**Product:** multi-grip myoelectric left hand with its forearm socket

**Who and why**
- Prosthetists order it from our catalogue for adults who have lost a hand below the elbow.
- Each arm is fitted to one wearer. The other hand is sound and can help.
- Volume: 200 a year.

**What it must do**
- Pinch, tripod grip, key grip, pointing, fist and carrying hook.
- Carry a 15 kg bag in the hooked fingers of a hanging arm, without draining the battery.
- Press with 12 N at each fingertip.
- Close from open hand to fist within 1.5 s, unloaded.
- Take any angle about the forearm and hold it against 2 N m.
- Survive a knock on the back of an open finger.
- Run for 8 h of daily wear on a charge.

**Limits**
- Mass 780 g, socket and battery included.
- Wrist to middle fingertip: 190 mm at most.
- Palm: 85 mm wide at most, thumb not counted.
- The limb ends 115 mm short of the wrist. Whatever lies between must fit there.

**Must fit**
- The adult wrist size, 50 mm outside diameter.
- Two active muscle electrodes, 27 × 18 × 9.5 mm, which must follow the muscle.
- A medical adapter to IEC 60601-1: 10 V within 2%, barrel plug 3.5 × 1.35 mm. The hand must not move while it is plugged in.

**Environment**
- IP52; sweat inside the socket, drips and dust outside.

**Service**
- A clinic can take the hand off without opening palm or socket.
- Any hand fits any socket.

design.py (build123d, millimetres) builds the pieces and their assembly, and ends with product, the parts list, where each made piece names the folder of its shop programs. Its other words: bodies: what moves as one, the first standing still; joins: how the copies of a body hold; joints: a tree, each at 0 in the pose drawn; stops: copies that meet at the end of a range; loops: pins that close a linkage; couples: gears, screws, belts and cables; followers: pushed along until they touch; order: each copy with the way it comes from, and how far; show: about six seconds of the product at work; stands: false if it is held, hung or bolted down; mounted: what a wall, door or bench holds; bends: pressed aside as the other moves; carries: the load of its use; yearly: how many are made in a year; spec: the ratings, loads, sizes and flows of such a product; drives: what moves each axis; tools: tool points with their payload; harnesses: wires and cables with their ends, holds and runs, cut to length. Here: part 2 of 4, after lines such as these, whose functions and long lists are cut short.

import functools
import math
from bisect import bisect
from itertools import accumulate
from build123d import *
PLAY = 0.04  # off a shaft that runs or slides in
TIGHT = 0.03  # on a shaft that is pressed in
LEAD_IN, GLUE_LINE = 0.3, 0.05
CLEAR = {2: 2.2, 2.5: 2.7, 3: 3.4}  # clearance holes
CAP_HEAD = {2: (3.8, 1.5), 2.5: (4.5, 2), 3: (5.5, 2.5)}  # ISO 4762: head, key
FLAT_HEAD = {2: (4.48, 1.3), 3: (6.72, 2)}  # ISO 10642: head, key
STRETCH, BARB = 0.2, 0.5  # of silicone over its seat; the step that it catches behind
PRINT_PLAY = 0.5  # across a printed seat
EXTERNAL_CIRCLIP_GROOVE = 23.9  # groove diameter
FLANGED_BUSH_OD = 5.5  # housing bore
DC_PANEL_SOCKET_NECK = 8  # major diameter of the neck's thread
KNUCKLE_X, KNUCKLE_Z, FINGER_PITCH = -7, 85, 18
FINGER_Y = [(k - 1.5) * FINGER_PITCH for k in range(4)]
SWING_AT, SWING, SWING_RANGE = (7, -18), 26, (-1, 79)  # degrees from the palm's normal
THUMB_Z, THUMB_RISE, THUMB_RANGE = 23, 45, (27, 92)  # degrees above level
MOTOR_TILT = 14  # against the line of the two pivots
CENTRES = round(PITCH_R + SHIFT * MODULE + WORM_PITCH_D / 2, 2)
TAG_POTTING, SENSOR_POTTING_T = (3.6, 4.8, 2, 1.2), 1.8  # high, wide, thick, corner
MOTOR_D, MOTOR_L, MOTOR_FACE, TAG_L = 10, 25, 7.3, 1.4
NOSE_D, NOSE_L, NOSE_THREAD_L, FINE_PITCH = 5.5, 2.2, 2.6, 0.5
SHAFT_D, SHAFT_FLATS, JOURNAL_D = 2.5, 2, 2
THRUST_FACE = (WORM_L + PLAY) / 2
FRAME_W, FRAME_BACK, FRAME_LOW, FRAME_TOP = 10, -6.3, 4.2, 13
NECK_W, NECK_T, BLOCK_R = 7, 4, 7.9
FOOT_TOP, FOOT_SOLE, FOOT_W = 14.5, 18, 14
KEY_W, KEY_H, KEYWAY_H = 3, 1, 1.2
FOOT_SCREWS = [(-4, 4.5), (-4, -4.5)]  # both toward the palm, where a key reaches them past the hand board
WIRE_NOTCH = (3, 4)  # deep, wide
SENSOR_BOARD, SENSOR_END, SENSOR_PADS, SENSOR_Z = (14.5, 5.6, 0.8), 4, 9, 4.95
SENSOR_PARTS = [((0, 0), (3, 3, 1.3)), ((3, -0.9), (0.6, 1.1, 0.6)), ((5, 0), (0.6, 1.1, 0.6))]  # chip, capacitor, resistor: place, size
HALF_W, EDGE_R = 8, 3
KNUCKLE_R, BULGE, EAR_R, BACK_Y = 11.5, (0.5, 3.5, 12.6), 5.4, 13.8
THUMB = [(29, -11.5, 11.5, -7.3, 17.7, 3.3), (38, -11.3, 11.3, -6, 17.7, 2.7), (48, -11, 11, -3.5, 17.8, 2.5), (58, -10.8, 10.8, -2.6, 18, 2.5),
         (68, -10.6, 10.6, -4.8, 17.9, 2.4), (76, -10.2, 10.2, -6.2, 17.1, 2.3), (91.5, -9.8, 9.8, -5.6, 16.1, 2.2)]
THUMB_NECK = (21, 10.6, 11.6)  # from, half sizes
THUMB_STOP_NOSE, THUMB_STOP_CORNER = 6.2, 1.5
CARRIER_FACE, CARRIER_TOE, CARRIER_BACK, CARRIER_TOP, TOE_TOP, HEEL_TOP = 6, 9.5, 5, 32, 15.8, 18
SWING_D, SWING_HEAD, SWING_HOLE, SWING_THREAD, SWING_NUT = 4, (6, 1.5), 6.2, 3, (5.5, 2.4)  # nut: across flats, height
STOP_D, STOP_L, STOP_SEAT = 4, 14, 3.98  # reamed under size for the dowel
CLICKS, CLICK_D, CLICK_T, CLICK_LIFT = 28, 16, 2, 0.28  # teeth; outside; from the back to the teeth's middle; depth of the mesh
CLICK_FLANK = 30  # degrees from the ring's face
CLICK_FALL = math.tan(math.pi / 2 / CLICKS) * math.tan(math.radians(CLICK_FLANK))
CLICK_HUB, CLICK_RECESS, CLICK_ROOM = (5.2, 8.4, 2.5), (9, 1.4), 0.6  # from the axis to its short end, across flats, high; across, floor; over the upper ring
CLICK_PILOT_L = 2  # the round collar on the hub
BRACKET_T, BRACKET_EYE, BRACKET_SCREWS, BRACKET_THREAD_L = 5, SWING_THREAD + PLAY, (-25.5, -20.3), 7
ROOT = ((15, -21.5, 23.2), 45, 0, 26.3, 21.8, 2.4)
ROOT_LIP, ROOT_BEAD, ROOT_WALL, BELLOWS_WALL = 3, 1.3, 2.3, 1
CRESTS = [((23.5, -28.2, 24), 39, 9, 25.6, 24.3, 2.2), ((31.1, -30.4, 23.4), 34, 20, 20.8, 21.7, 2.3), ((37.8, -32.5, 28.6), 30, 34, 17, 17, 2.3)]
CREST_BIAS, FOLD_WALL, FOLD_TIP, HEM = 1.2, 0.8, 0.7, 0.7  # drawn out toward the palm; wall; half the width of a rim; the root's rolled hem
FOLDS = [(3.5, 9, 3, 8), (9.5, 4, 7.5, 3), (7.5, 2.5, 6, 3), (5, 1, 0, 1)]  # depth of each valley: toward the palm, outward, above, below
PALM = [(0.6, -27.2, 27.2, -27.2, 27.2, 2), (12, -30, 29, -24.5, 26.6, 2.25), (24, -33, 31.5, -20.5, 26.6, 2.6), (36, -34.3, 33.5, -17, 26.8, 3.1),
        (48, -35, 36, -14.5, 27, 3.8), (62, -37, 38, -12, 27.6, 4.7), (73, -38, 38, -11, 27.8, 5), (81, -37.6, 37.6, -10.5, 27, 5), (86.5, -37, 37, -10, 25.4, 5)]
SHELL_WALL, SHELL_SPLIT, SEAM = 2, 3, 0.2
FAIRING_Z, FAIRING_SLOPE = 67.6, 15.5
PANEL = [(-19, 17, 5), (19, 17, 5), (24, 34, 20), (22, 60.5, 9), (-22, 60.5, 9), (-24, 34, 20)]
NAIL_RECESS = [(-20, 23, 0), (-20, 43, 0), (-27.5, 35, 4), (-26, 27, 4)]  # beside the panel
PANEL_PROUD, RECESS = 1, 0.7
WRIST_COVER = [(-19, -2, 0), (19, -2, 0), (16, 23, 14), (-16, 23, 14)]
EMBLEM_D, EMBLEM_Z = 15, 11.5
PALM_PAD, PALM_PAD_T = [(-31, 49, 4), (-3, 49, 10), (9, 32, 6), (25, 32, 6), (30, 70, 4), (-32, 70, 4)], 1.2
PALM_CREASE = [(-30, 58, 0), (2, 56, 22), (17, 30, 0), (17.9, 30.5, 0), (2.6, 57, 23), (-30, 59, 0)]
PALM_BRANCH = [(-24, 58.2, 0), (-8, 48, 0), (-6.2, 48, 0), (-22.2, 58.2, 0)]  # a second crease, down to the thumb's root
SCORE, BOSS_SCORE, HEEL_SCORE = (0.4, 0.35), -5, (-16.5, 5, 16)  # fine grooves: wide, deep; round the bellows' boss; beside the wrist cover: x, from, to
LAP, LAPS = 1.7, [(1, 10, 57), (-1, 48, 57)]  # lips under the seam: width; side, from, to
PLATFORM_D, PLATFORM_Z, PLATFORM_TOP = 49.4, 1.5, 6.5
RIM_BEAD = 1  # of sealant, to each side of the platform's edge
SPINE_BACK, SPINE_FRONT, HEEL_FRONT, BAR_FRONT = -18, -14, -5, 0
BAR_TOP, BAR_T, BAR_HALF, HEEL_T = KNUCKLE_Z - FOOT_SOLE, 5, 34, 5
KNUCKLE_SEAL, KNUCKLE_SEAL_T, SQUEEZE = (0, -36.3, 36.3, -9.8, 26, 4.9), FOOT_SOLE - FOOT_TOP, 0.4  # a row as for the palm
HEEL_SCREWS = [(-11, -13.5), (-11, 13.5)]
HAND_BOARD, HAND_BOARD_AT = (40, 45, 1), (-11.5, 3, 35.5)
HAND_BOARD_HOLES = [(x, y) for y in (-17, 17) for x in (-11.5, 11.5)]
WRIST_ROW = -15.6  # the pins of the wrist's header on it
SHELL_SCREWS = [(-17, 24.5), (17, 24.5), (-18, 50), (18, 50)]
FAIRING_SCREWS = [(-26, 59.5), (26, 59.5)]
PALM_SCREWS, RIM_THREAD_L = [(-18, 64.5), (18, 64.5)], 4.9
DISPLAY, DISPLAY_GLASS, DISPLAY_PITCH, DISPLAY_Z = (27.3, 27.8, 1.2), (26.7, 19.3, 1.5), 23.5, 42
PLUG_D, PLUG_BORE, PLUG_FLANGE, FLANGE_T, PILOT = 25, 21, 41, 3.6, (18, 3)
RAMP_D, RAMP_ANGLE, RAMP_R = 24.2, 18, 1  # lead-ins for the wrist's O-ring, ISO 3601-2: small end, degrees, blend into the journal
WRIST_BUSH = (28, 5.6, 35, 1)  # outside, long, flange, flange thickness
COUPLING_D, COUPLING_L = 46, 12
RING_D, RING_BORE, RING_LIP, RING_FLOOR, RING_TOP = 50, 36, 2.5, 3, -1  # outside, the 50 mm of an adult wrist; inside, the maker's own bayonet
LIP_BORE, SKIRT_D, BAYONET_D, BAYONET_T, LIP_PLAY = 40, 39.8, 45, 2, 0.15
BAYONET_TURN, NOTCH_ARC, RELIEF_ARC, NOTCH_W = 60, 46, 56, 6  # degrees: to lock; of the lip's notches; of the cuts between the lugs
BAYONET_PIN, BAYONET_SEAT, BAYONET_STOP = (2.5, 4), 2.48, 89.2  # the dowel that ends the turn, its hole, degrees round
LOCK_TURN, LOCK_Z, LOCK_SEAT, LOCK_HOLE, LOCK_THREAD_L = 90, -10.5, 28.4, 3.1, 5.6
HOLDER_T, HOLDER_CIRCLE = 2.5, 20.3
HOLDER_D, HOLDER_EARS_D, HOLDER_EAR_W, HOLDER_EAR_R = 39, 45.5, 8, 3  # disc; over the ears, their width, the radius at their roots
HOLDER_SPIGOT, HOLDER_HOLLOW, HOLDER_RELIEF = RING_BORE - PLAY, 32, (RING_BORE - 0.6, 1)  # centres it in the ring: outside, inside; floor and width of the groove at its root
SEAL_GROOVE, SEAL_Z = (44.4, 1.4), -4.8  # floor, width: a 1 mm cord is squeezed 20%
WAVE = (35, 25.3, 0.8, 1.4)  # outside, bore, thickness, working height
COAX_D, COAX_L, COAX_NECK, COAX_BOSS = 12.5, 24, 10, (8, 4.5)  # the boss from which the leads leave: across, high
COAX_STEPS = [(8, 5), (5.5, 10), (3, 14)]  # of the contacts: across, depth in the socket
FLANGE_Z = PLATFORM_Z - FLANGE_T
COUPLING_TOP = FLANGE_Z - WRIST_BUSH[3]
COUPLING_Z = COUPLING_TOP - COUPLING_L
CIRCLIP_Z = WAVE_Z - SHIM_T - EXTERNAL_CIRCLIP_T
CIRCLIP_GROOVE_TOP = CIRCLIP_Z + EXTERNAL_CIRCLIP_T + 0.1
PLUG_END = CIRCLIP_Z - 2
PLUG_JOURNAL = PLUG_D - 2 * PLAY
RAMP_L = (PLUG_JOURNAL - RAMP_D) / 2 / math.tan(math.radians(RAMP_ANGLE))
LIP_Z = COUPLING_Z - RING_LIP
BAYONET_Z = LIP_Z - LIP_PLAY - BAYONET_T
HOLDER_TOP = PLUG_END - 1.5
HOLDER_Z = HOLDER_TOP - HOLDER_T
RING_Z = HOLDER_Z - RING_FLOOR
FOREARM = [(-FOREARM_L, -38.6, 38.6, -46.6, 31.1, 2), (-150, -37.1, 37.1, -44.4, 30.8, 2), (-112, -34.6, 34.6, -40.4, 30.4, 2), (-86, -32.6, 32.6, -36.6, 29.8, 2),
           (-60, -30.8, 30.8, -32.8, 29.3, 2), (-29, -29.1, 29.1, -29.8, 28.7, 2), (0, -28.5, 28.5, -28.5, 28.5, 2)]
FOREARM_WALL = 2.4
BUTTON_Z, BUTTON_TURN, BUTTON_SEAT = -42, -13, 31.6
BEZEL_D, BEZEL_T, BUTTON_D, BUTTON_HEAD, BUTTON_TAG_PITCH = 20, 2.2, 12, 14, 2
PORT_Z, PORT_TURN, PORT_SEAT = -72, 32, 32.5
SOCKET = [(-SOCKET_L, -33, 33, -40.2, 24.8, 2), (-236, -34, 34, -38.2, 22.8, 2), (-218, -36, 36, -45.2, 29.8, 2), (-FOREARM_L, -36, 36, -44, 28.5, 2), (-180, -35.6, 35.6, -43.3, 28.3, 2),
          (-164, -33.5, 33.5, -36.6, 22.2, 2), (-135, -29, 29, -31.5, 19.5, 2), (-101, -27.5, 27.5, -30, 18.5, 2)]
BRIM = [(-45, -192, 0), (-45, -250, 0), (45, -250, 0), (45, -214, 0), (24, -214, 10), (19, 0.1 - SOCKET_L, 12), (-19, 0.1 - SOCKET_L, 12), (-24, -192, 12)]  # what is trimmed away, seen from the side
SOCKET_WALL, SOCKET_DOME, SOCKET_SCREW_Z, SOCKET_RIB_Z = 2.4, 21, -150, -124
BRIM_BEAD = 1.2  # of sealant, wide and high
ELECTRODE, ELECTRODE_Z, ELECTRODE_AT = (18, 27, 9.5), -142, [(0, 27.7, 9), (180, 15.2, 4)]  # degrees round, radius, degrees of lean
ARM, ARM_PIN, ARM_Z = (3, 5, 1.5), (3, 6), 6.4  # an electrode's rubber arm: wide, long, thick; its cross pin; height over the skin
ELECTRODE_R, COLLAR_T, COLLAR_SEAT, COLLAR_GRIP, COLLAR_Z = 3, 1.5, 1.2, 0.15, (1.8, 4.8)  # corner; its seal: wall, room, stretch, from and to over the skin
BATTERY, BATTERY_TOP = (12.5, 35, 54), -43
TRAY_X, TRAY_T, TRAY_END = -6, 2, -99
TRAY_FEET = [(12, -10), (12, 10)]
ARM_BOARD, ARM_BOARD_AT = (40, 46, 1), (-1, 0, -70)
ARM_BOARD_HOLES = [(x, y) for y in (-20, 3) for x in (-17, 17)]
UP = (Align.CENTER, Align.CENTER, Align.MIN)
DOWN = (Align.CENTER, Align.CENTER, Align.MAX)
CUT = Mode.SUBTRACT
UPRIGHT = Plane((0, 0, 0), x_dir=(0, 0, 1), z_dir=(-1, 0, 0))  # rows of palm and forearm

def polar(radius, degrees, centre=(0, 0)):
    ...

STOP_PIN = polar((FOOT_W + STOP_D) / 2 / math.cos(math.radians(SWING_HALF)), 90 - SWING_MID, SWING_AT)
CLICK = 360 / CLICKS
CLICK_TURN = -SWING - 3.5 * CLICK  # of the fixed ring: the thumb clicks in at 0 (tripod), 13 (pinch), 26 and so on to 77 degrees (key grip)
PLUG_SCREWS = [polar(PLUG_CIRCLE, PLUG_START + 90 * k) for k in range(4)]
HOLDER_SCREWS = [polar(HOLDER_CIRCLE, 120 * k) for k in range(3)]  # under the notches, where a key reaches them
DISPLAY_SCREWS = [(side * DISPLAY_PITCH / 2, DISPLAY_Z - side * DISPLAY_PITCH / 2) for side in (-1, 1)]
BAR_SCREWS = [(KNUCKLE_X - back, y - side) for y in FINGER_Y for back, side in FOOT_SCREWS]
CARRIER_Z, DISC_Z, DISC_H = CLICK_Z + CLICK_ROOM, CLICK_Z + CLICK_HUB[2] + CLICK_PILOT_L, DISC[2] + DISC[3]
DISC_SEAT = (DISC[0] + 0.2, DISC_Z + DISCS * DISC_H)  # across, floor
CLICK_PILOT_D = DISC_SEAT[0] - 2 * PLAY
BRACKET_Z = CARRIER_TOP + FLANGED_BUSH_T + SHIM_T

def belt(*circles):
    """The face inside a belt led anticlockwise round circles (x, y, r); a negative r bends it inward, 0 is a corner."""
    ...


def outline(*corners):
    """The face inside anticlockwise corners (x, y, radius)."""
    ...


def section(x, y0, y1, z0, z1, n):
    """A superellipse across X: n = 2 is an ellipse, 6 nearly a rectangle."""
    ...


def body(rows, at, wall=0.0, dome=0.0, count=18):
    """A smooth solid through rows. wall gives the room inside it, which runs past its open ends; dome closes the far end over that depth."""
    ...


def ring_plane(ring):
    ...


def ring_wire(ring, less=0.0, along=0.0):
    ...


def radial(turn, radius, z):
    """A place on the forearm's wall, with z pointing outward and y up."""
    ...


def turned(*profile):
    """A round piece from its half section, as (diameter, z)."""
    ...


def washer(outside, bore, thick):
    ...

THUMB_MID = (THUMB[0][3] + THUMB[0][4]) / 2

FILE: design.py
def make_thumb_stop():
    """Fills the corner between the base's neck and foot. The open thumb's housing lands on it, and a push there passes the worm by"""
    low, lean = NECK_W / 2, math.radians(THUMB_RANGE[0] - MOTOR_TILT)
    slope = [(-back, low / math.cos(lean) + back * math.tan(lean), 0) for back in (THUMB_STOP_NOSE, FOOT_TOP)]
    with BuildPart() as stop:
        extrude(outline(*slope, (-FOOT_TOP, low + THUMB_STOP_CORNER, 0), (THUMB_STOP_CORNER - FOOT_TOP, low, 0), (-THUMB_STOP_NOSE, low, 0)), NECK_T)
    return stop.part


def make_click_ring():
    """Two of these mesh face to face; teeth, flats and post are greased. The disc springs press with 145 N, and 190 N on the tips. With the drag of the 12 mm flats
    a click takes 0.95 N m, 15 N across the pad (friction 0.1), and 1.4 N m once it has run dry (0.23); it would bind only at 0.55."""
    short, wide, high = CLICK_HUB
    with BuildPart() as groove:  # its floor falls outward, so that the flanks bear over their whole length
        with BuildSketch(Plane((0, 0, CLICK_T), x_dir=(0, 1, 0), z_dir=(1, 0, -CLICK_FALL)).offset(CLICK_D / 4)):
            Polygon((0, 0), polar(1, CLICK_FLANK), polar(1, 180 - CLICK_FLANK), align=None)
        extrude(amount=CLICK_D / 3)
    with BuildPart() as ring:
        Cylinder(CLICK_D / 2, CLICK_T + CLICK_LIFT / 2, align=UP, rotation=(0, 0, 45))
        with Locations((0, 0, CLICK_RECESS[1])):
            Cylinder(CLICK_RECESS[0] / 2, CLICK_T, align=UP, rotation=(0, 0, 2), mode=CUT)
        for k in range(CLICKS):
            add(Rot(0, 0, k * CLICK) * groove.part, mode=CUT)
        with BuildSketch():
            Circle(CLICK_D / 2)
            with Locations((short, 0)):
                RectangleRounded(CLICK_D, wide - PLAY, LEAD_IN, align=(Align.MAX, Align.CENTER), mode=Mode.INTERSECT)
        extrude(amount=-high)
        with Locations((0, 0, -high)):  # the collar centres one ring in the platform, and the carrier's foot on the other
            Cylinder(CLICK_PILOT_D / 2, CLICK_PILOT_L, align=DOWN)
            Cylinder(SWING_HOLE / 2, CLICK_PILOT_L, align=DOWN, mode=CUT)
        Cylinder(SWING_D / 2, 4 * high, mode=CUT)
    return ring.part


def make_thumb_carrier():
    """x points out along the thumb. It turns on a bush above and on the upper click ring below; its toe and its heel meet the stop pin at the ends of the swing."""
    half = FOOT_W / 2
    with BuildPart() as carrier:
        with BuildSketch(Plane.XY.offset(CARRIER_Z)):
            add(outline((-CARRIER_FACE, -half, 1), (CARRIER_FACE, -half, 0), (CARRIER_FACE, -1, 6), (CARRIER_TOE, 5, 2), (CARRIER_TOE, half, 0),
                        (-CARRIER_TOE, half, 0), (-CARRIER_TOE, 5, 2), (-CARRIER_FACE, -1, 6)))
        extrude(amount=CARRIER_TOP - CARRIER_Z)
        with Locations((-CARRIER_BACK, 0, HEEL_TOP), (CARRIER_FACE + FOOT_W, 0, TOE_TOP)):
            Box(FOOT_W, FOOT_W, CARRIER_TOP, align=(Align.MAX, Align.CENTER, Align.MIN), mode=CUT)
        with Locations((CARRIER_FACE, 0, THUMB_Z)):
            Box(2 * KEYWAY_H, FOOT_W, KEY_W, mode=CUT)
        with Locations(*[Plane((0, side, THUMB_Z - back), z_dir=(1, 0, 0)) for back, side in FOOT_SCREWS]):
            Hole(CLEAR[2.5] / 2)
        with Locations((0, 0, CARRIER_TOP)):
            CounterSinkHole(FLANGED_BUSH_OD / 2, FLANGED_BUSH_OD / 2 + LEAD_IN, counter_sink_angle=90)
        Cylinder(DISC_SEAT[0] / 2, DISC_SEAT[1], align=UP, mode=CUT)
        with BuildSketch(Plane.XY.offset(CARRIER_Z)):
            Rectangle(CLICK_HUB[1], FOOT_W)
        extrude(amount=CLICK_HUB[2], mode=CUT)
        with Locations(LEAD_CLIP_AT):
            Hole(2 / 2, half)
    return carrier.part


LEAD_CLIP_AT = Plane((0, FOOT_W / 2, 21.5), x_dir=(1, 0, 0), z_dir=(0, 1, 0))
LEAD_CLIP_T, LEAD_CLIP_GROOVE, LEAD_CLIP_GRIP = 3, 1.9, (3.4, -5.5)


def make_lead_clip():
    """Keeps the swing's pull off the solder pads of the thumb's sensor"""
    x, y = LEAD_CLIP_GRIP
    with BuildPart() as clip:
        extrude(outline((-2.4, y - 1.5, 1), (x + 2.2, y - 1.5, 0.5), (x + 2.2, y + 1.5, 0.5), (2.2, y + 1.5, 0), (2.2, 2.4, 2), (-2.4, 2.4, 2)), LEAD_CLIP_T)
        Hole(CLEAR[2] / 2 + 0.1)
        with Locations(LEAD_CLIP_GRIP):
            Box(LEAD_CLIP_GROOVE, 3, LEAD_CLIP_GROOVE, align=UP, mode=CUT)
    return clip.part


SWING_SEAT, SWING_TIP = (PLATFORM_TOP - CLICK_HUB[2], PLATFORM_TOP + CLICK_RECESS[1]), BRACKET_Z + BRACKET_T + SWING_NUT[1] + 0.6
SWING_BOLT = [(0, SWING_SEAT[0] - SWING_HEAD[1]), (SWING_HEAD[0], SWING_SEAT[0] - SWING_HEAD[1]), (SWING_HEAD[0], SWING_SEAT[0]), *((SWING_D + TIGHT / 2, z) for z in SWING_SEAT),
              (SWING_D - PLAY, SWING_SEAT[1] + LEAD_IN), (SWING_D - PLAY, BRACKET_Z), (SWING_THREAD, BRACKET_Z), (SWING_THREAD, SWING_TIP - LEAD_IN), (SWING_THREAD - 2 * LEAD_IN, SWING_TIP), (0, SWING_TIP)]


def make_swing_bolt():
    """Pressed into the lower click ring, it stands on the platform and all else is dropped over it. The bracket, drawn on its shoulder, sets the disc springs."""
    return turned(*SWING_BOLT)


def make_thumb_bracket():
    with BuildPart() as bracket:
        with BuildSketch(Plane.XY.offset(BRACKET_Z)):
            add(belt((SPINE_FRONT, BRACKET_SCREWS[0] - 2.6, 0), (-6, BRACKET_SCREWS[0] + 2.4, 5), (*SWING_AT, 4.2), (-4, BRACKET_SCREWS[1] + 6.6, -4), (SPINE_FRONT, BRACKET_SCREWS[1] + 2.6, 0)))
            with Locations(SWING_AT):
                Circle(BRACKET_EYE / 2, mode=CUT)
        extrude(amount=BRACKET_T)
        with Locations(*[Plane((SPINE_FRONT, y, BRACKET_Z + BRACKET_T / 2), z_dir=(1, 0, 0)) for y in BRACKET_SCREWS]):
            Cylinder(2.5 / 2, BRACKET_THREAD_L, align=UP, mode=CUT)
    return bracket.part


CARRIER_AT, CLICK_AT = Pos(*SWING_AT) * Rot(0, 0, -SWING), Pos(*SWING_AT, PLATFORM_TOP) * Rot(0, 0, CLICK_TURN)
THUMB_BASE_AT = CARRIER_AT * Plane((CARRIER_FACE + FOOT_SOLE, 0, THUMB_Z), x_dir=(1, 0, 0), z_dir=(0, 1, 0)).location


def cuff_ring(x, *sizes):
    return tuple((THUMB_BASE_AT * Rot(0, 0, -THUMB_RISE) * Pos(x, THUMB_MID)).position), SWING, THUMB_RISE, *sizes


def between(a, b, share, more):
    """The ring that lies a share of the way from ring a to ring b, made larger by more."""
    mix = lambda p, q: p + (q - p) * share
    return tuple(map(mix, a[0], b[0])), mix(a[1], b[1]), mix(a[2], b[2]), mix(a[3], b[3]) + more, mix(a[4], b[4]) + more, mix(a[5], b[5])


def sunk(ring, palm, outward=0, above=0, below=0):
    """The ring, drawn in by so much on each of its four sides."""
    centre = ring_plane(ring).from_local_coords(((outward - palm) / 2, (below - above) / 2, 0))
    return tuple(centre), *ring[1:3], ring[3] - (palm + outward) / 2, ring[4] - (above + below) / 2, ring[5]


def bellows_rings():
    """The band on the palm's lip, the crests, the grip on the thumb's neck; and the valleys between them."""
    start, wide, high = THUMB_NECK
    ridges = [(tuple(ring_plane(ROOT).offset(ROOT_LIP).origin), *ROOT[1:]), *(sunk(crest, -2 * CREST_BIAS) for crest in CRESTS),
              cuff_ring(start - 1.8, wide + BELLOWS_WALL, high + BELLOWS_WALL, THUMB[0][5])]
    return ridges, [sunk(between(a, b, 0.5, 0), *depths) for a, b, depths in zip(ridges, ridges[1:], FOLDS)]


@functools.cache
def bellows_body(wall=0.0):
    """Root band with its hem, four deep valleys between rolled crests, and cuff. With wall: the room inside."""
    ridges, valleys = bellows_rings()
    end = cuff_ring(THUMB[0][0], *ridges[-1][3:])
    if wall:
        tops = [[(ROOT, wall)], [(ridges[0], wall)], *([(crest, FOLD_WALL + 0.2)] for crest in ridges[1:-1]), [(ridges[-1], wall), (ridges[-1], wall - BARB, 0.7), (ridges[-1], wall, 1.5)]]
        floors = [[(ring, FOLD_WALL, -FOLD_TIP), (ring, FOLD_WALL + 0.2), (ring, FOLD_WALL, FOLD_TIP)] for ring in valleys[:-1]] + [[(valleys[-1], wall, -FOLD_TIP), (valleys[-1], wall + 0.2)]]
    else:
        tops = [[(ROOT,)], [(ROOT, 0, ROOT_LIP / 4), (ROOT, -HEM, ROOT_LIP * 3 / 4), (ROOT, 0.3, ROOT_LIP + FOLD_TIP)],
                *([(crest, 0.2, -FOLD_TIP), (crest,), (crest, 0.2, FOLD_TIP)] for crest in ridges[1:-1]), [(ridges[-1],), (ridges[-1], -HEM, 1.5), (ridges[-1], 0, 3)]]
        floors = [[(ring,)] for ring in valleys]
    rims = [[ring_wire(*ring) for ring in rim] for rim in (*tops[:2], *(rim for pair in zip(floors, tops[2:]) for rim in pair), [(end, wall)])]
    strips = [rim for rim in rims if len(rim) > 1] + [[a[-1], b[0]] for a, b in zip(rims, rims[1:])]
    skin = [face for wires in strips for face in Shell.make_loft(wires).faces()]
    return Solid(Shell([*skin, Face(rims[0][0]), Face(rims[-1][0])])).fix()


def bellows_room():
    """Its root has a bead inside, which lies in the groove of the palm's lip"""
    bead = Solid.extrude(Face(ring_wire(ROOT, 0.5), [ring_wire(ROOT, BELLOWS_WALL + BARB)]), ring_plane(ROOT).z_dir * ROOT_BEAD)
    return bellows_body(BELLOWS_WALL) - bead


def make_bellows():
    """Its wall is 50 to 65 mm long, on every side longer than the widest span of the thumb's travel, so it only unfolds.
    Root and cuff lie behind beads and are bonded all round, which its soft chloroprene allows"""
    with BuildPart() as bellows:
        add(bellows_body())
        add(bellows_room(), mode=CUT)
    return bellows.part


# ---------------------------------------------------------------- palm

FAIRING_PLANE = Plane((KNUCKLE_X, 0, FAIRING_Z), z_dir=(-polar(1, FAIRING_SLOPE)[1], 0, polar(1, FAIRING_SLOPE)[0]))
PLATFORM_MID = (PLATFORM_Z + PLATFORM_TOP) / 2
SCREW_SEAT = 2  # of a shell's boss, under the head


@functools.cache
def palm_body(wall=0.0):
    return body(PALM, UPRIGHT, wall)


def through_wall(corners, more=0.0, start=-35):
    """An outline (y, z) carried through the back of the hand, or through the palm."""
    with BuildPart() as prism:
        with BuildSketch(Plane.YZ.offset(start)):
            add(outline(*corners))
            if more:
                offset(amount=more)
        extrude(amount=22)
    return prism.part


def root_tube(less, start, end):
    return Solid.make_loft([ring_wire(ROOT, less, start), ring_wire(ROOT, less, end)])


@functools.cache
def palm_skin():
    """Both shells in one, with the boss and the lip for the bellows."""
    with BuildPart() as boss:
        add(Solid.make_loft([ring_wire(ROOT, less, along) for less, along in ((2, -20), (-0.7, -8), (-0.1, 0))]))
        add(root_tube(-2, BOSS_SCORE, BOSS_SCORE + SCORE[0]) - root_tube(SCORE[1] - 0.6, 2 * BOSS_SCORE, 0), mode=CUT)
    with BuildPart() as skin:
        add(palm_body())
        add(root_tube(-0.3, 0, 12), mode=CUT)
        add(boss.part)
        add(root_tube(BELLOWS_WALL + BARB - STRETCH, -1, ROOT_LIP - 0.5))
        add(root_tube(BELLOWS_WALL - STRETCH, ROOT_BEAD, ROOT_LIP))
        add(palm_body(SHELL_WALL) - root_tube(-0.1, -SHELL_WALL, 12), mode=CUT)
        mouth = ((ROOT_WALL, -18), (ROOT_WALL, ROOT_BEAD + 0.1), (0.6, ROOT_LIP + 0.1), (0.6, 12))  # bevelled, to pass the knuckle at both ends of the swing
        add(Solid.make_loft([ring_wire(ROOT, BELLOWS_WALL + wall, along) for wall, along in mouth], ruled=True), mode=CUT)
        Cylinder(PLATFORM_D / 2 + 0.3, PLATFORM_TOP + 0.3, align=UP, mode=CUT)
        split(bisect_by=FAIRING_PLANE.offset(-SEAM), keep=Keep.BOTTOM)
    return skin.part


def lap_lips(more):
    with BuildPart() as lips:
        for side, low, high in LAPS:
            with Locations((SHELL_SPLIT - 1, side * 32, (low + high) / 2)):
                Box(LAP + 1 + min(more, GLUE_LINE), 20, high - low + 20 * more, align=(Align.MIN, Align.CENTER, Align.CENTER))
        add(palm_body(SHELL_WALL / 2 + 0.1 - more), mode=Mode.INTERSECT)
    return lips.part


def make_dorsal_shell():
    with BuildPart() as bosses:
        with BuildSketch(Plane.YZ.offset(SPINE_BACK)):
            with Locations(*SHELL_SCREWS):
                Circle(3.3)
        extrude(amount=-12)
        add(palm_body(1.4), mode=Mode.INTERSECT)
    with BuildPart() as shell:
        add(palm_skin())
        split(bisect_by=Plane.YZ.offset(SHELL_SPLIT), keep=Keep.BOTTOM)
        add(bosses.part)
        add(lap_lips(0) - palm_body(SHELL_WALL + 0.3))
        add(through_wall(PANEL, SEAM) + through_wall(NAIL_RECESS) + through_wall(WRIST_COVER, SEAM) - palm_body(RECESS), mode=CUT)
        x, low, high = HEEL_SCORE
        add(Solid.make_box(SCORE[0], 80, high - low, Plane((x, -40, low))) - palm_body(SCORE[1]), mode=CUT)
        with BuildSketch(Plane.YZ.offset(SPINE_BACK)):
            with Locations((0, DISPLAY_Z)):  # the display is read through the panel's window
                RectangleRounded(DISPLAY[0] + 1, DISPLAY[1] + 1, 1.5)
            with Locations(*SHELL_SCREWS):
                Circle(CLEAR[2] / 2 + 0.1)
        extrude(amount=-12, mode=CUT)
        with BuildSketch(Plane.YZ.offset(SPINE_BACK - SCREW_SEAT)):
            with Locations(*SHELL_SCREWS):
                Circle(2.2)
        extrude(amount=-12, mode=CUT)
        with Locations(Plane((SPINE_BACK, BRACKET_SCREWS[0], BRACKET_Z + BRACKET_T / 2), z_dir=(1, 0, 0))):  # clears a screw's head
            Cylinder(2.6, 2.7, align=DOWN, mode=CUT)
    return shell.part


def make_palm_shell():
    with BuildPart() as bosses:
        with BuildSketch(Plane.YZ.offset(BAR_FRONT)):
            with Locations(*PALM_SCREWS):
                Circle(3.2)
        extrude(amount=14)
        add(palm_body(1.4), mode=Mode.INTERSECT)
    with BuildPart() as shell:
        add(palm_skin())
        split(bisect_by=Plane.YZ.offset(SHELL_SPLIT + SEAM))
        add(lap_lips(SEAM), mode=CUT)
        add(bosses.part)
        with Locations(*[Plane((BAR_FRONT + SCREW_SEAT, y, z), z_dir=(1, 0, 0)) for y, z in PALM_SCREWS]):
            Cylinder(2.2, 14, align=UP, mode=CUT)
            Cylinder(CLEAR[2] / 2 + 0.1, SCREW_SEAT, align=DOWN, mode=CUT)
        with Locations(radial(0, PLATFORM_D / 2, PLATFORM_MID)):  # a pad and a screw on the platform's rim
            Box(6, 5, 1, align=UP)
        with Locations(radial(0, PLATFORM_D / 2 + 2.5, PLATFORM_MID)):
            CounterSinkHole(CLEAR[2] / 2, FLAT_HEAD[2][0] / 2 + 0.7, 3, 90)
    return shell.part


def make_palm_pad():
    with BuildPart() as pad:
        add(through_wall(PALM_PAD, start=SHELL_SPLIT))
        add(palm_body(-PALM_PAD_T), mode=Mode.INTERSECT)
        add(palm_body(-GLUE_LINE), mode=CUT)
        add(through_wall(PALM_CREASE, start=SHELL_SPLIT) + through_wall(PALM_BRANCH, start=SHELL_SPLIT) - palm_body(0.35 - PALM_PAD_T), mode=CUT)
        with Locations(*[Plane((0, y, z), z_dir=(1, 0, 0)) for y, z in PALM_SCREWS]):  # the shell comes off with its pad on
            Cylinder(2.3, 20, align=UP, mode=CUT)
    return pad.part


def make_dorsal_panel():
    """Clear and polished. Its back is painted, but for a window the size of the display's glass."""
    with BuildPart() as panel:
        add(through_wall(PANEL) - through_wall(WRIST_COVER, 2 * SEAM))
        add(palm_body(-PANEL_PROUD), mode=Mode.INTERSECT)
        add(palm_body(RECESS - GLUE_LINE), mode=CUT)
    return panel.part


def make_wrist_cover():
    with BuildPart() as cover:
        add(through_wall(WRIST_COVER))
        split(bisect_by=Plane.XY.offset(PALM[0][0]))
        add(palm_body(-0.5), mode=Mode.INTERSECT)
        with Locations(radial(180, 24, EMBLEM_Z)):  # the emblem's round boss
            add(turned((0, 0), (EMBLEM_D, 0), (EMBLEM_D, 3.5), (EMBLEM_D - 0.8, 3.9), (EMBLEM_D - 2, 3.9), (EMBLEM_D - 2.8, 3.5), (0, 3.5)))
        add(palm_body(RECESS - GLUE_LINE), mode=CUT)
    return cover.part


def knuckle_at(y):
    return Plane((KNUCKLE_X, y, KNUCKLE_Z), x_dir=(0, 0, 1), z_dir=(0, -1, 0)).location


def make_knuckle_fairing():
    with BuildPart() as drum:  # the room of a straight finger
        extrude(Rot(0, 0, -MOTOR_TILT) * belt((0, 0, KNUCKLE_R + 0.6), (15, 3.7, KNUCKLE_R + 0.6), (15.5, 7.2, BULGE[2] + 0.6), (*BULGE[:2], BULGE[2] + 0.6)), HALF_W + 0.5, both=True)
        fillet(drum.edges().filter_by(Plane.XY), EDGE_R)
    with BuildPart() as fairing:
        add(palm_body())
        split(bisect_by=FAIRING_PLANE)
        with BuildSketch(Plane(knuckle_at(0))):  # the scallop at the sides, and the low edge toward the palm
            add(outline((6, 17, 0), (-11.2, 9.5, 12), (-11.2, -5, 8), (-10, -11, 4), (-10.6, -16, 2), (-13.5, -21, 0), (6, -21, 0)))
        extrude(amount=45, both=True, mode=CUT)
        add([knuckle_at(y) * drum.part for y in FINGER_Y], mode=CUT)
        with Locations(*[Pos(-29.3, y + FINGER_PITCH / 2, PALM[-1][0]) * Rot(0, 10, 0) for y in FINGER_Y[:3]]):  # flutes between the knuckles
            Cylinder(5, 50, mode=CUT)
        with Locations((KNUCKLE_X - FOOT_W / 2 - 0.4, 0, BAR_TOP)):  # the bases pass through
            Box(19, 2 * BAR_HALF + 2.2, 20, align=(Align.MIN, Align.CENTER, Align.CENTER), mode=CUT)
            Box(14, 2 * (KNUCKLE_SEAL[2] - SQUEEZE), 2 * KNUCKLE_SEAL_T, align=(Align.MIN, Align.CENTER, Align.CENTER), mode=CUT)
        with Locations((SPINE_BACK, 0, BAR_TOP)):  # it seats on the knuckle bar
            Box(10, 2 * BAR_HALF + 0.6, 10, align=(Align.MIN, Align.CENTER, Align.MAX), mode=CUT)
        with BuildSketch(Plane.YZ.offset(SPINE_BACK)):  # screw tabs
            with Locations(*[(y, z + 2) for y, z in FAIRING_SCREWS]):
                RectangleRounded(7, 10, 2)
            with Locations(*FAIRING_SCREWS):
                Circle(CLEAR[2] / 2 + 0.1, mode=CUT)
        extrude(amount=-SCREW_SEAT)
    return fairing.part

def make_knuckle_seal():
    """A comb of closed-cell foam, pushed between the fingers' feet from the palm's side; it shuts the palm against drips and dust"""
    front = KNUCKLE_X + FOOT_W / 2
    with BuildPart() as seal:
        with BuildSketch():
            add(Face(UPRIGHT * section(*KNUCKLE_SEAL)))
            with Locations((front - FOOT_W - 2 * SQUEEZE, 0)):
                Rectangle(20, 80, align=(Align.MAX, Align.CENTER), mode=CUT)
            with Locations(*[(front - SQUEEZE, y) for y in FINGER_Y]):
                Rectangle(20, FOOT_W - 2 * SQUEEZE, align=(Align.MAX, Align.CENTER), mode=CUT)
            with Locations(*[(front, y) for y in FINGER_Y]):
                RectangleRounded(2 * WIRE_NOTCH[0] - 1.6, WIRE_NOTCH[1], 0.5)  # a tongue shuts the notch round the motor's leads
                with Locations((1 - WIRE_NOTCH[0], 0)):
                    Circle(1, mode=CUT)
                with Locations((-2, -SENSOR_Z)):  # the sensor's leads pass here, roofed by its board
                    RectangleRounded(4.9, SENSOR_BOARD[1] - 0.8, 0.8, align=(Align.MIN, Align.CENTER), mode=CUT)
        extrude(amount=KNUCKLE_SEAL_T, dir=(0, 0, 1))
    return seal.part


BOARD_BOSSES = [(HAND_BOARD_AT[1] + y, HAND_BOARD_AT[2] + z) for y, z in HAND_BOARD_HOLES]


def make_chassis():
    under = BAR_TOP - BAR_T
    with BuildPart() as chassis:
        with BuildSketch(Plane.YZ.offset(SPINE_BACK)):
            add(outline((-16.5, PLATFORM_TOP, 0), (16.5, PLATFORM_TOP, 0), (16.5, 13, 5), (22, 28, 5), (22, 53, 4.5), (BAR_HALF, 59, 3), (BAR_HALF, BAR_TOP, 0),
                        (-BAR_HALF, BAR_TOP, 0), (-BAR_HALF, 59, 3), (-28.2, 52, 5), (-28.2, 33, 4), (-16.5, 13, 5)))
            with Locations(*[(HAND_BOARD_AT[1], z) for z in (HAND_BOARD_AT[2] + WRIST_ROW, 54)]):  # the tails of the wrist's header stand in the lower window, 1.4 clear of its sides
                RectangleRounded(16, 11, 4.2, mode=CUT)
        extrude(amount=BAR_FRONT - SPINE_BACK)
        with Locations((SPINE_FRONT, 0, under)):  # between heel and knuckle bar
            Box(20, 80, under - PLATFORM_TOP - HEEL_T, align=(Align.MIN, Align.CENTER, Align.MAX), mode=CUT)
        with Locations((HEEL_FRONT, 0, under)):
            Box(20, 80, under, align=(Align.MIN, Align.CENTER, Align.MAX), mode=CUT)
        with BuildSketch(Plane.YZ.offset(SPINE_FRONT)):
            with Locations(*BOARD_BOSSES):
                Circle(2.3)
        extrude(amount=HAND_BOARD_AT[0] - SPINE_FRONT)
        with BuildSketch(Plane.YZ.offset(SPINE_BACK)):
            with Locations(*BOARD_BOSSES, *SHELL_SCREWS, *FAIRING_SCREWS, *DISPLAY_SCREWS):
                Circle(2 / 2)
            with Locations(*[(y, BRACKET_Z + BRACKET_T / 2) for y in BRACKET_SCREWS]):
                Circle(CLEAR[2.5] / 2)
        extrude(amount=HAND_BOARD_AT[0] - SPINE_BACK, mode=CUT)
        with Locations((KNUCKLE_X, 0, BAR_TOP)):  # keyway of the four finger seats
            Box(KEY_W, 80, 2 * KEYWAY_H, mode=CUT)
        with BuildSketch(Plane.XY.offset(under)):
            with Locations(*BAR_SCREWS):
                Circle(CLEAR[2.5] / 2)
            with Locations(*[(BAR_FRONT, y) for y in FINGER_Y]):
                RectangleRounded(2 * WIRE_NOTCH[0], WIRE_NOTCH[1], 1.6)
        extrude(amount=BAR_T, mode=CUT)
        with BuildSketch(Plane.YZ.offset(BAR_FRONT)):
            with Locations(*PALM_SCREWS):
                Circle(2 / 2)
        extrude(amount=-RIM_THREAD_L, mode=CUT)
        with BuildSketch(Plane.XY.offset(PLATFORM_TOP)):
            with Locations(*HEEL_SCREWS):
                Circle(3 / 2)
        extrude(amount=HEEL_T, mode=CUT)
    return chassis.part


def circuit_board(size, holes):
    with BuildPart() as board:
        with BuildSketch():
            RectangleRounded(*size[:2], 2)
            with Locations(*holes):
                Circle(CLEAR[2] / 2, mode=CUT)
        extrude(amount=size[2])
    return board.part


def make_hand_board():
    return circuit_board(HAND_BOARD, HAND_BOARD_HOLES)


# ---------------------------------------------------------------- wrist

def make_wrist_platform():
    with BuildPart() as platform:
        with BuildSketch(Plane.XY.offset(PLATFORM_Z)):
            Circle(PLATFORM_D / 2)
            Circle(PILOT[0] / 2, mode=CUT)
            with Locations(*PLUG_SCREWS):
                Circle(3 / 2, mode=CUT)
            with Locations(SWING_AT):
                Circle(DISC_SEAT[0] / 2, mode=CUT)
            with Locations(STOP_PIN):
                Circle(STOP_SEAT / 2, mode=CUT)
        extrude(amount=PLATFORM_TOP - PLATFORM_Z)
        with BuildSketch(Plane(CLICK_AT)):  # the hub's seat runs out at the rim
            RectangleRounded(CLICK_D + 2 * LEAD_IN, CLICK_HUB[1], 1.55)
        extrude(amount=-CLICK_HUB[2], mode=CUT)
        with Locations(*[Plane((x, y, PLATFORM_Z), z_dir=(0, 0, -1)) for x, y in HEEL_SCREWS]):
            CounterSinkHole(CLEAR[3] / 2, FLAT_HEAD[3][0] / 2 + 0.1, counter_sink_angle=90)
        with Locations(radial(0, PLATFORM_D / 2, PLATFORM_MID)):
            Hole(2 / 2, RIM_THREAD_L)
    return platform.part


WRIST_PLUG = [(PLUG_BORE, PLUG_END), (RAMP_D, PLUG_END), (PLUG_JOURNAL, PLUG_END + RAMP_L), (PLUG_JOURNAL, FLANGE_Z), (PLUG_FLANGE, FLANGE_Z), (PLUG_FLANGE, PLATFORM_Z),
              (PILOT[0] - PLAY, PLATFORM_Z), (PILOT[0] - PLAY, PLATFORM_Z + PILOT[1] - 0.5), (PILOT[0] - 1, PLATFORM_Z + PILOT[1]), (COAX_D + 0.1, PLATFORM_Z + PILOT[1]),
              (COAX_D + 0.1, FLANGE_Z), (PLUG_BORE, FLANGE_Z)]
GROOVE_RAMP = [(RAMP_D, CIRCLIP_GROOVE_TOP), (PLUG_JOURNAL, CIRCLIP_GROOVE_TOP + RAMP_L)]
CIRCLIP_GROOVE = [(PLUG_FLANGE, CIRCLIP_Z), (EXTERNAL_CIRCLIP_GROOVE, CIRCLIP_Z), (EXTERNAL_CIRCLIP_GROOVE, CIRCLIP_GROOVE_TOP), *GROOVE_RAMP, (PLUG_FLANGE, CIRCLIP_GROOVE_TOP + RAMP_L)]


def make_wrist_plug():
    """The O-ring rides up one ramp at the end and a second out of the DIN 471 groove. The flank that the circlip bears on is square."""
    with BuildPart() as plug:
        add(turned(*WRIST_PLUG))
        add(turned(*CIRCLIP_GROOVE), mode=CUT)
        ramps = plug.faces().filter_by(GeomType.CONE).sort_by(Axis.Z)[:2]
        fillet([ramp.edges().sort_by(Axis.Z)[-1] for ramp in ramps], RAMP_R)
        with Locations(*[Plane((x, y, FLANGE_Z), z_dir=(0, 0, -1)) for x, y in PLUG_SCREWS]):
            CounterSinkHole(CLEAR[3] / 2, FLAT_HEAD[3][0] / 2 + 0.1, FLANGE_T, 90)
    return plug.part


def flanged_bush(bore, outside, long, flange, thick):
    """The flange seats on z = 0, the sleeve points to +z."""
    return [(bore, -thick), (flange, -thick), (flange, 0), (outside, 0), (outside, long - thick - LEAD_IN), (outside - 2 * LEAD_IN, long - thick), (bore, long - thick)]


FRICTION_BUSH = flanged_bush(PLUG_D + 0.1, WRIST_BUSH[0] + 0.08, *WRIST_BUSH[1:])  # the bore closes by what the sleeve is pressed
COUPLING = [(RING_BORE, BAYONET_Z), (BAYONET_D - 1, BAYONET_Z), (BAYONET_D, BAYONET_Z + 0.5), (BAYONET_D, COUPLING_Z), (COUPLING_D - 2 * PLAY, COUPLING_Z + 0.5),
            (COUPLING_D - 2 * PLAY, COUPLING_TOP), (WRIST_BUSH[0], COUPLING_TOP), (WRIST_BUSH[0], COUPLING_Z), (RING_BORE, COUPLING_Z)]
LAMINATION_RING = [(RING_BORE, RING_Z), (RING_D, RING_Z), (RING_D, RING_TOP), (COUPLING_D + 1, RING_TOP), (COUPLING_D, RING_TOP - 0.5), (COUPLING_D, COUPLING_Z),
                   (LIP_BORE, COUPLING_Z), (LIP_BORE, HOLDER_Z), (RING_BORE, HOLDER_Z)]
GLUE_GROOVES, GLUE_GROOVE = (-7, -17.3, -28), (RING_D - 1.2, 2)
BAYONET_PIN_AT = radial(BAYONET_STOP, RING_D / 2, BAYONET_Z + BAYONET_T / 4)


def make_friction_bush():
    return turned(*FRICTION_BUSH)


def bayonet_cuts(radius, arc):
    with BuildSketch() as cuts:
        for k in range(3):
            SlotArc(Edge.make_circle(radius, start_angle=120 * k - arc / 2, end_angle=120 * k + arc / 2), NOTCH_W)
    return cuts.sketch


def make_wrist_coupling():
    """Its three lugs turn under the ring's lip and carry the hand. With the lock screw out, a sixth of a turn frees hand, coupling and contacts as one."""
    with BuildPart() as coupling:
        add(turned(*COUPLING))
        add(Pos(0, 0, SEAL_Z - SEAL_GROOVE[1] / 2) * washer(RING_D, *SEAL_GROOVE), mode=CUT)
        add(Pos(0, 0, LIP_Z - LIP_PLAY) * washer(RING_D, SKIRT_D, RING_LIP + LIP_PLAY), mode=CUT)
        extrude(Pos(0, 0, BAYONET_Z) * bayonet_cuts((SKIRT_D + NOTCH_W) / 2, RELIEF_ARC), BAYONET_T, dir=(0, 0, 1), mode=CUT)
        with Locations(radial(LOCK_TURN, COUPLING_D / 2, LOCK_Z)):
            Hole(3 / 2, LOCK_THREAD_L)
    return coupling.part


def make_lamination_ring():
    with BuildPart() as ring:
        add(turned(*LAMINATION_RING))
        add([Pos(0, 0, z) * washer(RING_D + 2, *GLUE_GROOVE) for z in GLUE_GROOVES], mode=CUT)
        with Locations((0, 0, HOLDER_Z)):  # the lugs turn here
            Cylinder(COUPLING_D / 2, LIP_Z - HOLDER_Z, align=UP, mode=CUT)
        extrude(Pos(0, 0, LIP_Z) * bayonet_cuts(SKIRT_D / 2, NOTCH_ARC), RING_LIP, dir=(0, 0, 1), mode=CUT)
        with Locations(radial(LOCK_TURN, RING_D / 2, LOCK_Z)):
            Hole(LOCK_HOLE / 2, 3)
        with Locations(*[(x, y, HOLDER_Z) for x, y in HOLDER_SCREWS]):
            Hole(2 / 2, RING_FLOOR)
        with Locations(BAYONET_PIN_AT):
            Hole(BAYONET_SEAT / 2, 3)
    return ring.part


HOLDER_SEAT = COAX_NECK + GLUE_LINE
CONTACT_HOLDER = [(HOLDER_SPIGOT - 1, RING_Z), (HOLDER_SPIGOT, RING_Z + 0.5), (HOLDER_SPIGOT, HOLDER_Z), (HOLDER_EARS_D, HOLDER_Z), (HOLDER_EARS_D, HOLDER_TOP),
                  (HOLDER_SEAT + 1, HOLDER_TOP), (HOLDER_SEAT, HOLDER_TOP - 0.5), (HOLDER_SEAT, HOLDER_Z), (HOLDER_HOLLOW, HOLDER_Z), (HOLDER_HOLLOW, RING_Z)]


def make_contact_holder():
    """Carries the coaxial plug and shuts the forearm while the hand is off. Its ears pass the notches; its spigot in the ring's floor puts the plug on the wrist's axis."""
    with BuildPart() as holder:
        with BuildSketch(Plane.XY.offset(RING_Z)) as outline:
            Circle(HOLDER_D / 2)
            with PolarLocations(HOLDER_CIRCLE, 3):
                Rectangle(HOLDER_EAR_W, HOLDER_EAR_W)
            fillet(outline.vertices().sort_by_distance((0, 0, 0))[:6], HOLDER_EAR_R)
            with Locations(*HOLDER_SCREWS):
                Circle(CLEAR[2] / 2 + 0.1, mode=CUT)
        extrude(amount=RING_FLOOR + HOLDER_T)
        add(turned(*CONTACT_HOLDER), mode=Mode.INTERSECT)
        add(Pos(0, 0, HOLDER_Z - HOLDER_RELIEF[1]) * washer(RING_D, *HOLDER_RELIEF), mode=CUT)
    return holder.part


# ---------------------------------------------------------------- forearm

BUTTON_AT, PORT_AT = radial(BUTTON_TURN, BUTTON_SEAT, BUTTON_Z), radial(PORT_TURN, PORT_SEAT, PORT_Z)
LOCK_AT = radial(LOCK_TURN, LOCK_SEAT, LOCK_Z)
SEAT_T, BEZEL_FLOOR = 3.4, 0.9
SWELLING = [(7, 18.2, 19), (3.2, 15.4, 18.5), (1.5, 13, 17), (0.7, 11.6, 13.5), (0, 10.4, 10.4)]  # round the button: depth under its seat, half width, half height
SOCKET_SCREWS = [Plane((6.8, side * 36.7, SOCKET_SCREW_Z), z_dir=(0, side, 0)) for side in (-1, 1)]
SOCKET_SEAT, SOCKET_HOLE_L = 2.4, 3.9  # from a screw's head to its insert; the insert's blind hole
ELECTRODES = [Plane(radial(turn, radius, ELECTRODE_Z).location * Rot(-lean, 0, 0)) for turn, radius, lean in ELECTRODE_AT]
ARMS = [plane.location * Rot(0, 0, turn) * Pos(0, ELECTRODE[1] / 2, ARM_Z) for plane in ELECTRODES for turn in (0, 180)]


def make_outer_forearm():
    with BuildPart() as room:
        add(body(FOREARM, UPRIGHT, FOREARM_WALL))
        split(bisect_by=Plane.XY.offset(RING_Z - 1.5), keep=Keep.BOTTOM)
    with BuildPart() as forearm:
        add(body(FOREARM, UPRIGHT))
        for depth, wide, high in SWELLING:
            with BuildSketch(BUTTON_AT.offset(-depth)):
                Ellipse(wide, high)
        loft()
        add(room.part, mode=CUT)
        add(turned((0, RING_Z - 3), (RING_D - 1.6, RING_Z - 3), (RING_D - 1.6, RING_Z), (RING_D + PRINT_PLAY, RING_Z), (RING_D + PRINT_PLAY, -0.6), (RING_D + 1.4, 0), (0, 0)), mode=CUT)
        add(turned((55, 0.2), (59, -1.8), (59, 0.2)), mode=CUT)  # the rim's bevel
        with Locations(BUTTON_AT):  # seat of the bezel
            Cylinder(BEZEL_D / 2 + 0.2, 3, align=UP, mode=CUT)
            Cylinder((BUTTON_D + PRINT_PLAY) / 2, 12, mode=CUT)
        with Locations(PORT_AT):  # sunk seat of the charge socket, for its M8 thread
            Cylinder(8, SEAT_T, align=DOWN)
            Cylinder(5.6, 4, align=UP, mode=CUT)
            Cylinder((DC_PANEL_SOCKET_NECK + PRINT_PLAY) / 2, 12, mode=CUT)
        with Locations(BUTTON_AT.offset(-SEAT_T), PORT_AT.offset(-SEAT_T)):  # flats for the nuts
            Cylinder(9, 3, align=DOWN, mode=CUT)
        with Locations(*[plane.offset(0.5) for plane in (*SOCKET_SCREWS, LOCK_AT)]):
            CounterSinkHole(CLEAR[3] / 2, FLAT_HEAD[3][0] / 2 + 0.5, 5, 90)
    return forearm.part


BEZEL = [(BUTTON_D + 0.2, 0), (BEZEL_D, 0), (BEZEL_D, 0.8), (BEZEL_D - 3.6, BEZEL_T), (BUTTON_HEAD + 0.2, BEZEL_T), (BUTTON_HEAD + 0.2, BEZEL_FLOOR), (BUTTON_D + 0.2, BEZEL_FLOOR)]


def make_button_bezel():
    return turned(*BEZEL)


def electrode_prism(more, low, high):
    return Pos(0, 0, low) * make_block(ELECTRODE[0] + 2 * more, ELECTRODE[1] + 2 * more, high - low, ELECTRODE_R + more)


def make_electrode_seal():
    """Stretched round the electrode and squeezed by a fifth in its window, it keeps sweat in the socket and rolls as the electrode follows the muscle"""
    with BuildPart() as seal:
        add(electrode_prism(COLLAR_T - COLLAR_GRIP, *COLLAR_Z))
        chamfer(seal.edges().filter_by(Plane.XY), LEAD_IN)
        add(electrode_prism(-COLLAR_GRIP, *COLLAR_Z), mode=CUT)
    return seal.part


def make_inner_socket():
    """The two wings of its brim spring over the elbow's knobs and close 14 mm behind them: the arm hangs there"""
    with BuildPart() as ribs:  # they bear on the outer wall, and with the rim take the load's bending
        with Locations(*[Pos(-5, 0, SOCKET_RIB_Z) * Rot(0, 0, turn) for turn in (-45, 45)]):
            Box(80, 3, 14)
        with Locations(*SOCKET_SCREWS):  # the inserts' bosses stand outside the wall, which stays smooth and shut toward the limb
            Cylinder(5, 9, align=DOWN)
        add(body(FOREARM, UPRIGHT, FOREARM_WALL + PRINT_PLAY / 2), mode=Mode.INTERSECT)
    with BuildPart() as socket:
        add(body(SOCKET, UPRIGHT, dome=SOCKET_DOME, count=30))
        add(ribs.part)
        add([plane.location * electrode_prism(3.2, -4, ARM_Z) for plane in ELECTRODES])  # frames round the electrodes
        with Locations(*[arm * Pos(0, 0, -1) for arm in ARMS]):
            Box(ARM_PIN[1] + 4, ARM[1] + 3.5, 7, align=(Align.CENTER, Align.MIN, Align.CENTER))
        with Locations(*[(x, y, TRAY_END) for x, y in (*TRAY_FEET, (TRAY_X, 0))]):  # the battery tray stands on these
            Cylinder(3.5, 14, align=DOWN)
        add(body(SOCKET, UPRIGHT, SOCKET_WALL, SOCKET_DOME, 30), mode=CUT)
        extrude(Plane.YZ * outline(*BRIM), 50, both=True, mode=CUT)
        for gap, floor in ((PRINT_PLAY, -5), (COLLAR_SEAT, COLLAR_Z[0])):  # windows, and rebates for their seals
            add([plane.location * electrode_prism(gap, floor, 10) for plane in ELECTRODES], mode=CUT)
        with Locations(*[arm * Pos(0, ARM[1]) for arm in ARMS]):  # each arm's pin snaps into a keyhole
            Cylinder(ARM_PIN[0] / 2, ARM_PIN[1] + 0.4, rotation=(0, 90, 0), mode=CUT)
            Box(ARM_PIN[1] + 0.4, ARM_PIN[0] - 0.8, 4, align=UP, mode=CUT)
            with Locations((0, 0, -1)):
                Box(ARM[0] + 0.6, ARM[1], 5, align=(Align.CENTER, Align.MAX, Align.MIN), mode=CUT)
        with Locations(*[(x, y, TRAY_END) for x, y in TRAY_FEET]):
            Cylinder(3 / 2, 4.5, align=DOWN, mode=CUT)
        with Locations(*[plane.offset(-SOCKET_SEAT) for plane in SOCKET_SCREWS]):
            Cylinder(4 / 2, 2 * SOCKET_HOLE_L, mode=CUT)
    return socket.part


def make_battery_tray():
    """Stands on the inner socket, so that battery and electrodes are plugged in on the bench and all slides into the forearm as one."""
    thick, wide, long = BATTERY
    with BuildPart() as tray:
        with BuildSketch(Plane.XY.offset(TRAY_END)):
            add(outline((TRAY_X - thick, -wide / 2, 3), (0, -ARM_BOARD[0] / 2, 3), (16, -13, 4), (16, 13, 4), (0, ARM_BOARD[0] / 2, 3), (TRAY_X - thick, wide / 2, 3)))
            with Locations(*TRAY_FEET):
                Circle(CLEAR[2] / 2 + 0.1, mode=CUT)
        extrude(amount=TRAY_T)
        with Locations((TRAY_X, 0, TRAY_END)):
            Box(TRAY_T, ARM_BOARD[0], long, align=(Align.MIN, Align.CENTER, Align.MIN))
            Box(6, ARM_BOARD[0], long, align=(Align.MAX, Align.CENTER, Align.MIN))
        with Locations((TRAY_X, 0, BATTERY_TOP)):
            Box(thick, wide + 1, long, align=(Align.MAX, Align.CENTER, Align.MAX), mode=CUT)
        with Locations(*[Plane((ARM_BOARD_AT[0], y, ARM_BOARD_AT[2] + z), z_dir=(1, 0, 0)) for y, z in ARM_BOARD_HOLES]):
            Cylinder(2.9, 4, align=DOWN)
            Cylinder(3 / 2, 4, align=DOWN, mode=CUT)
    return tray.part


def make_forearm_board():
    return circuit_board(ARM_BOARD, ARM_BOARD_HOLES)


# ---------------------------------------------------------------- bought parts

def keyed(blank, key, top, depth):
    with BuildPart() as screw:
        add(blank)
        with BuildSketch(Plane.XY.offset(top)):
            RegularPolygon(key / 2, 6, major_radius=False)
        extrude(amount=-depth, mode=CUT)
    return screw.part


def make_cap_screw(d, length):
    head, key = CAP_HEAD[d]
    return keyed(turned((0, -length), (0.76 * d, -length), (d, 0.12 * d - length), (d, 0), (head, 0), (head, 0.9 * d), (head - 0.16 * d, d), (0, d)), key, d, 0.55 * d)


def make_flat_screw(d, length):
    head, key = FLAT_HEAD[d]
    return keyed(turned((0, -length), (0.8 * d, -length), (d, 0.1 * d - length), (d, (d - head) / 2), (head, 0), (0, 0)), key, 0, 0.44 * d)


def make_tapping_screw(length):
    with BuildPart() as screw:
        add(turned((0, -length), (0.4, -length), (2.2, 1.8 - length), (2.2, 0), (4.2, 0), (4.2, 1), (2.8, 1.8), (0, 1.8)))
        with Locations(Pos(0, 0, 1.8), Pos(0, 0, 1.8) * Rot(0, 0, 90)):
            Box(2.2, 0.5, 1.8, mode=CUT)
    return screw.part


def make_dowel(d, length):
    return turned((0, 0), (0.8 * d, 0), (d, 0.1 * d), (d, length - 0.1 * d), (0.8 * d, length), (0, length))


TAG_AT, TAG_PITCH = (MOTOR_FACE + MOTOR_L + TAG_L - 0.5, CENTRES - 0.5), 2


def make_gearmotor():
    """Its axis is z, with z = 0 at the middle of the worm; +x points to the palm. It is screwed tight on its shoulder, and the leads are soldered to the tags however these stand."""
    face, end, head = MOTOR_FACE, MOTOR_FACE + MOTOR_L, MOTOR_FACE + 12
    with BuildPart() as motor:
        add(turned((SHAFT_D + PLAY, face - NOSE_L), (NOSE_D, face - NOSE_L), (NOSE_D, face), (MOTOR_D, face), (MOTOR_D, head - 0.2), (MOTOR_D - 0.4, head), (MOTOR_D, head + 0.2),
                   (MOTOR_D, end - 0.6), (MOTOR_D - 1.2, end), (0, end), (0, face + 3.05), (6.1, face + 3.05), (6.1, face + 1.95), (SHAFT_D + PLAY, face + 1.95)))
        with Locations(*[(0, side * TAG_PITCH / 2, end) for side in (-1, 1)]):
            Box(1, 0.3, TAG_L, align=UP)
    return motor.part


def make_tag_potting():
    """Cast over the motor's tags and the ends of their leads after soldering"""
    with BuildPart() as potting:
        add(make_block(*TAG_POTTING))
        with GridLocations(0, TAG_PITCH, 1, 2):
            Box(1, 0.3, TAG_L, align=UP, mode=CUT)
            with Locations(Plane.YZ.location * Pos(0, TAG_L - 0.5)):
                Cylinder(0.55, TAG_POTTING[0], align=UP, mode=CUT)
    return potting.part


def make_sensor_potting():
    """Cast over the parts and solder pads of a finger's sensor, which lies outside the palm's seal"""
    with BuildPart() as potting:
        with Locations((-SENSOR_END, 0)):
            Box(*SENSOR_BOARD[:2], SENSOR_POTTING_T, align=(Align.MIN, Align.CENTER, Align.MIN))
        fillet(potting.edges().group_by(Axis.Z)[-1], 0.8)
        for place, size in SENSOR_PARTS:
            with Locations(place):
                Box(*size, align=UP, mode=CUT)
    return potting.part


def make_rim_sealant():
    """Laid under the platform's edge and struck off level with the shells, it keeps what runs down a hanging forearm out of the palm"""
    with BuildPart() as bead:
        with BuildSketch(Plane.XY.offset(PALM[0][0])):
            Circle(PLATFORM_D / 2 + RIM_BEAD)
            Circle(PLATFORM_D / 2 - RIM_BEAD, mode=CUT)
        extrude(amount=PLATFORM_Z - PALM[0][0])
        add(palm_skin(), mode=CUT)
    return bead.part


def make_brim_sealant():
    """Laid round the socket at the forearm's elbow end, it keeps sweat and rain from cells and board"""
    z, y0, y1, x0, x1, fullness = FOREARM[0]
    inset = FOREARM_WALL - BRIM_BEAD
    with BuildPart() as bead:
        extrude(Face(UPRIGHT * section(z, y0 + inset, y1 - inset, x0 + inset, x1 - inset, fullness)), BRIM_BEAD, dir=(0, 0, -1))
        add(body(SOCKET, UPRIGHT, dome=SOCKET_DOME, count=30), mode=CUT)
    return bead.part


def make_gearmotor_shaft():
    tip, step = FRAME_BACK + 0.9, 0.2 - THRUST_FACE
    with BuildPart() as shaft:
        add(turned((0, tip), (JOURNAL_D - PLAY, tip), (JOURNAL_D - PLAY, step), (SHAFT_D, step), (SHAFT_D, MOTOR_FACE + 2), (6, MOTOR_FACE + 2), (6, MOTOR_FACE + 3), (0, MOTOR_FACE + 3)))
        with Locations(*[(0, side * (SHAFT_FLATS + 1) / 2, THRUST_FACE + 0.1) for side in (-1, 1)]):
            Box(SHAFT_D, 1, 10, align=DOWN, mode=CUT)
    return shaft.part


def make_disc_spring(outside, bore, thick, cone):
    return turned((outside, 0), (outside, thick), (bore, thick + cone), (bore, cone))


def make_wave_spring():
    outside, bore, thick, high = WAVE
    rims = [Edge.make_spline([(*polar(d / 2, a), (high - thick) / 2 * (1 + math.cos(math.radians(3 * a)))) for a in range(0, 360, 10)], periodic=True) for d in (bore, outside)]
    with BuildPart() as spring:
        extrude(Face.make_surface_from_curves(*rims), amount=thick, dir=(0, 0, 1))
    return spring.part


def make_o_ring(bore, cord):
    with BuildPart() as ring:
        Torus((bore + cord) / 2, cord / 2)
    return ring.part


COAX_TOP, COAX_END = PLATFORM_TOP - 0.5, HOLDER_Z - 0.5
COAX_MOUTH = COAX_TOP - COAX_L


def coax_contacts(more):
    starts = [0, *(depth + 5 * more for _, depth in COAX_STEPS)]
    return [(d + more, COAX_MOUTH + z) for (d, _), *span in zip(COAX_STEPS, starts, starts[1:]) for z in span] + [(0, COAX_MOUTH + starts[-1])]


def make_coaxial_socket():
    seat = PLATFORM_Z + PILOT[1]
    return turned((0, COAX_TOP + COAX_BOSS[1]), (COAX_BOSS[0], COAX_TOP + COAX_BOSS[1]), (COAX_BOSS[0], COAX_TOP), (16, COAX_TOP), (16, seat), (COAX_D, seat), (COAX_D, COAX_MOUTH), *coax_contacts(PLAY))


def make_coaxial_plug():
    return turned((0, COAX_END), (COAX_NECK, COAX_END), (COAX_NECK, HOLDER_TOP), (14, HOLDER_TOP), (14, HOLDER_TOP + 2), (COAX_STEPS[0][0], HOLDER_TOP + 2), *coax_contacts(0))


def make_block(wide, high, thick, corner):
    with BuildPart() as block:
        with BuildSketch():
            RectangleRounded(wide, high, corner)
        extrude(amount=thick)
    return block.part


def make_display():
    with BuildPart() as display:
        add(make_block(*DISPLAY, 1))
        with Locations((0, 0, DISPLAY[2])):
            Box(*DISPLAY_GLASS, align=UP)
        with GridLocations(DISPLAY_PITCH, DISPLAY_PITCH, 2, 2):
            Hole(CLEAR[2] / 2)
    return display.part


def make_electrode():
    with BuildPart() as electrode:
        add(make_block(*ELECTRODE, ELECTRODE_R))
        with GridLocations(0, 9, 1, 3):  # skin contacts
            Box(12, 4.5, 0.6, align=DOWN)
    return electrode.part


def make_electrode_arm():
    with BuildPart() as arm:
        Box(*ARM, align=(Align.CENTER, Align.MIN, Align.CENTER))
        with Locations((0, ARM[1])):
            Cylinder(ARM_PIN[0] / 2, ARM_PIN[1], rotation=(0, 90, 0))
    return arm.part
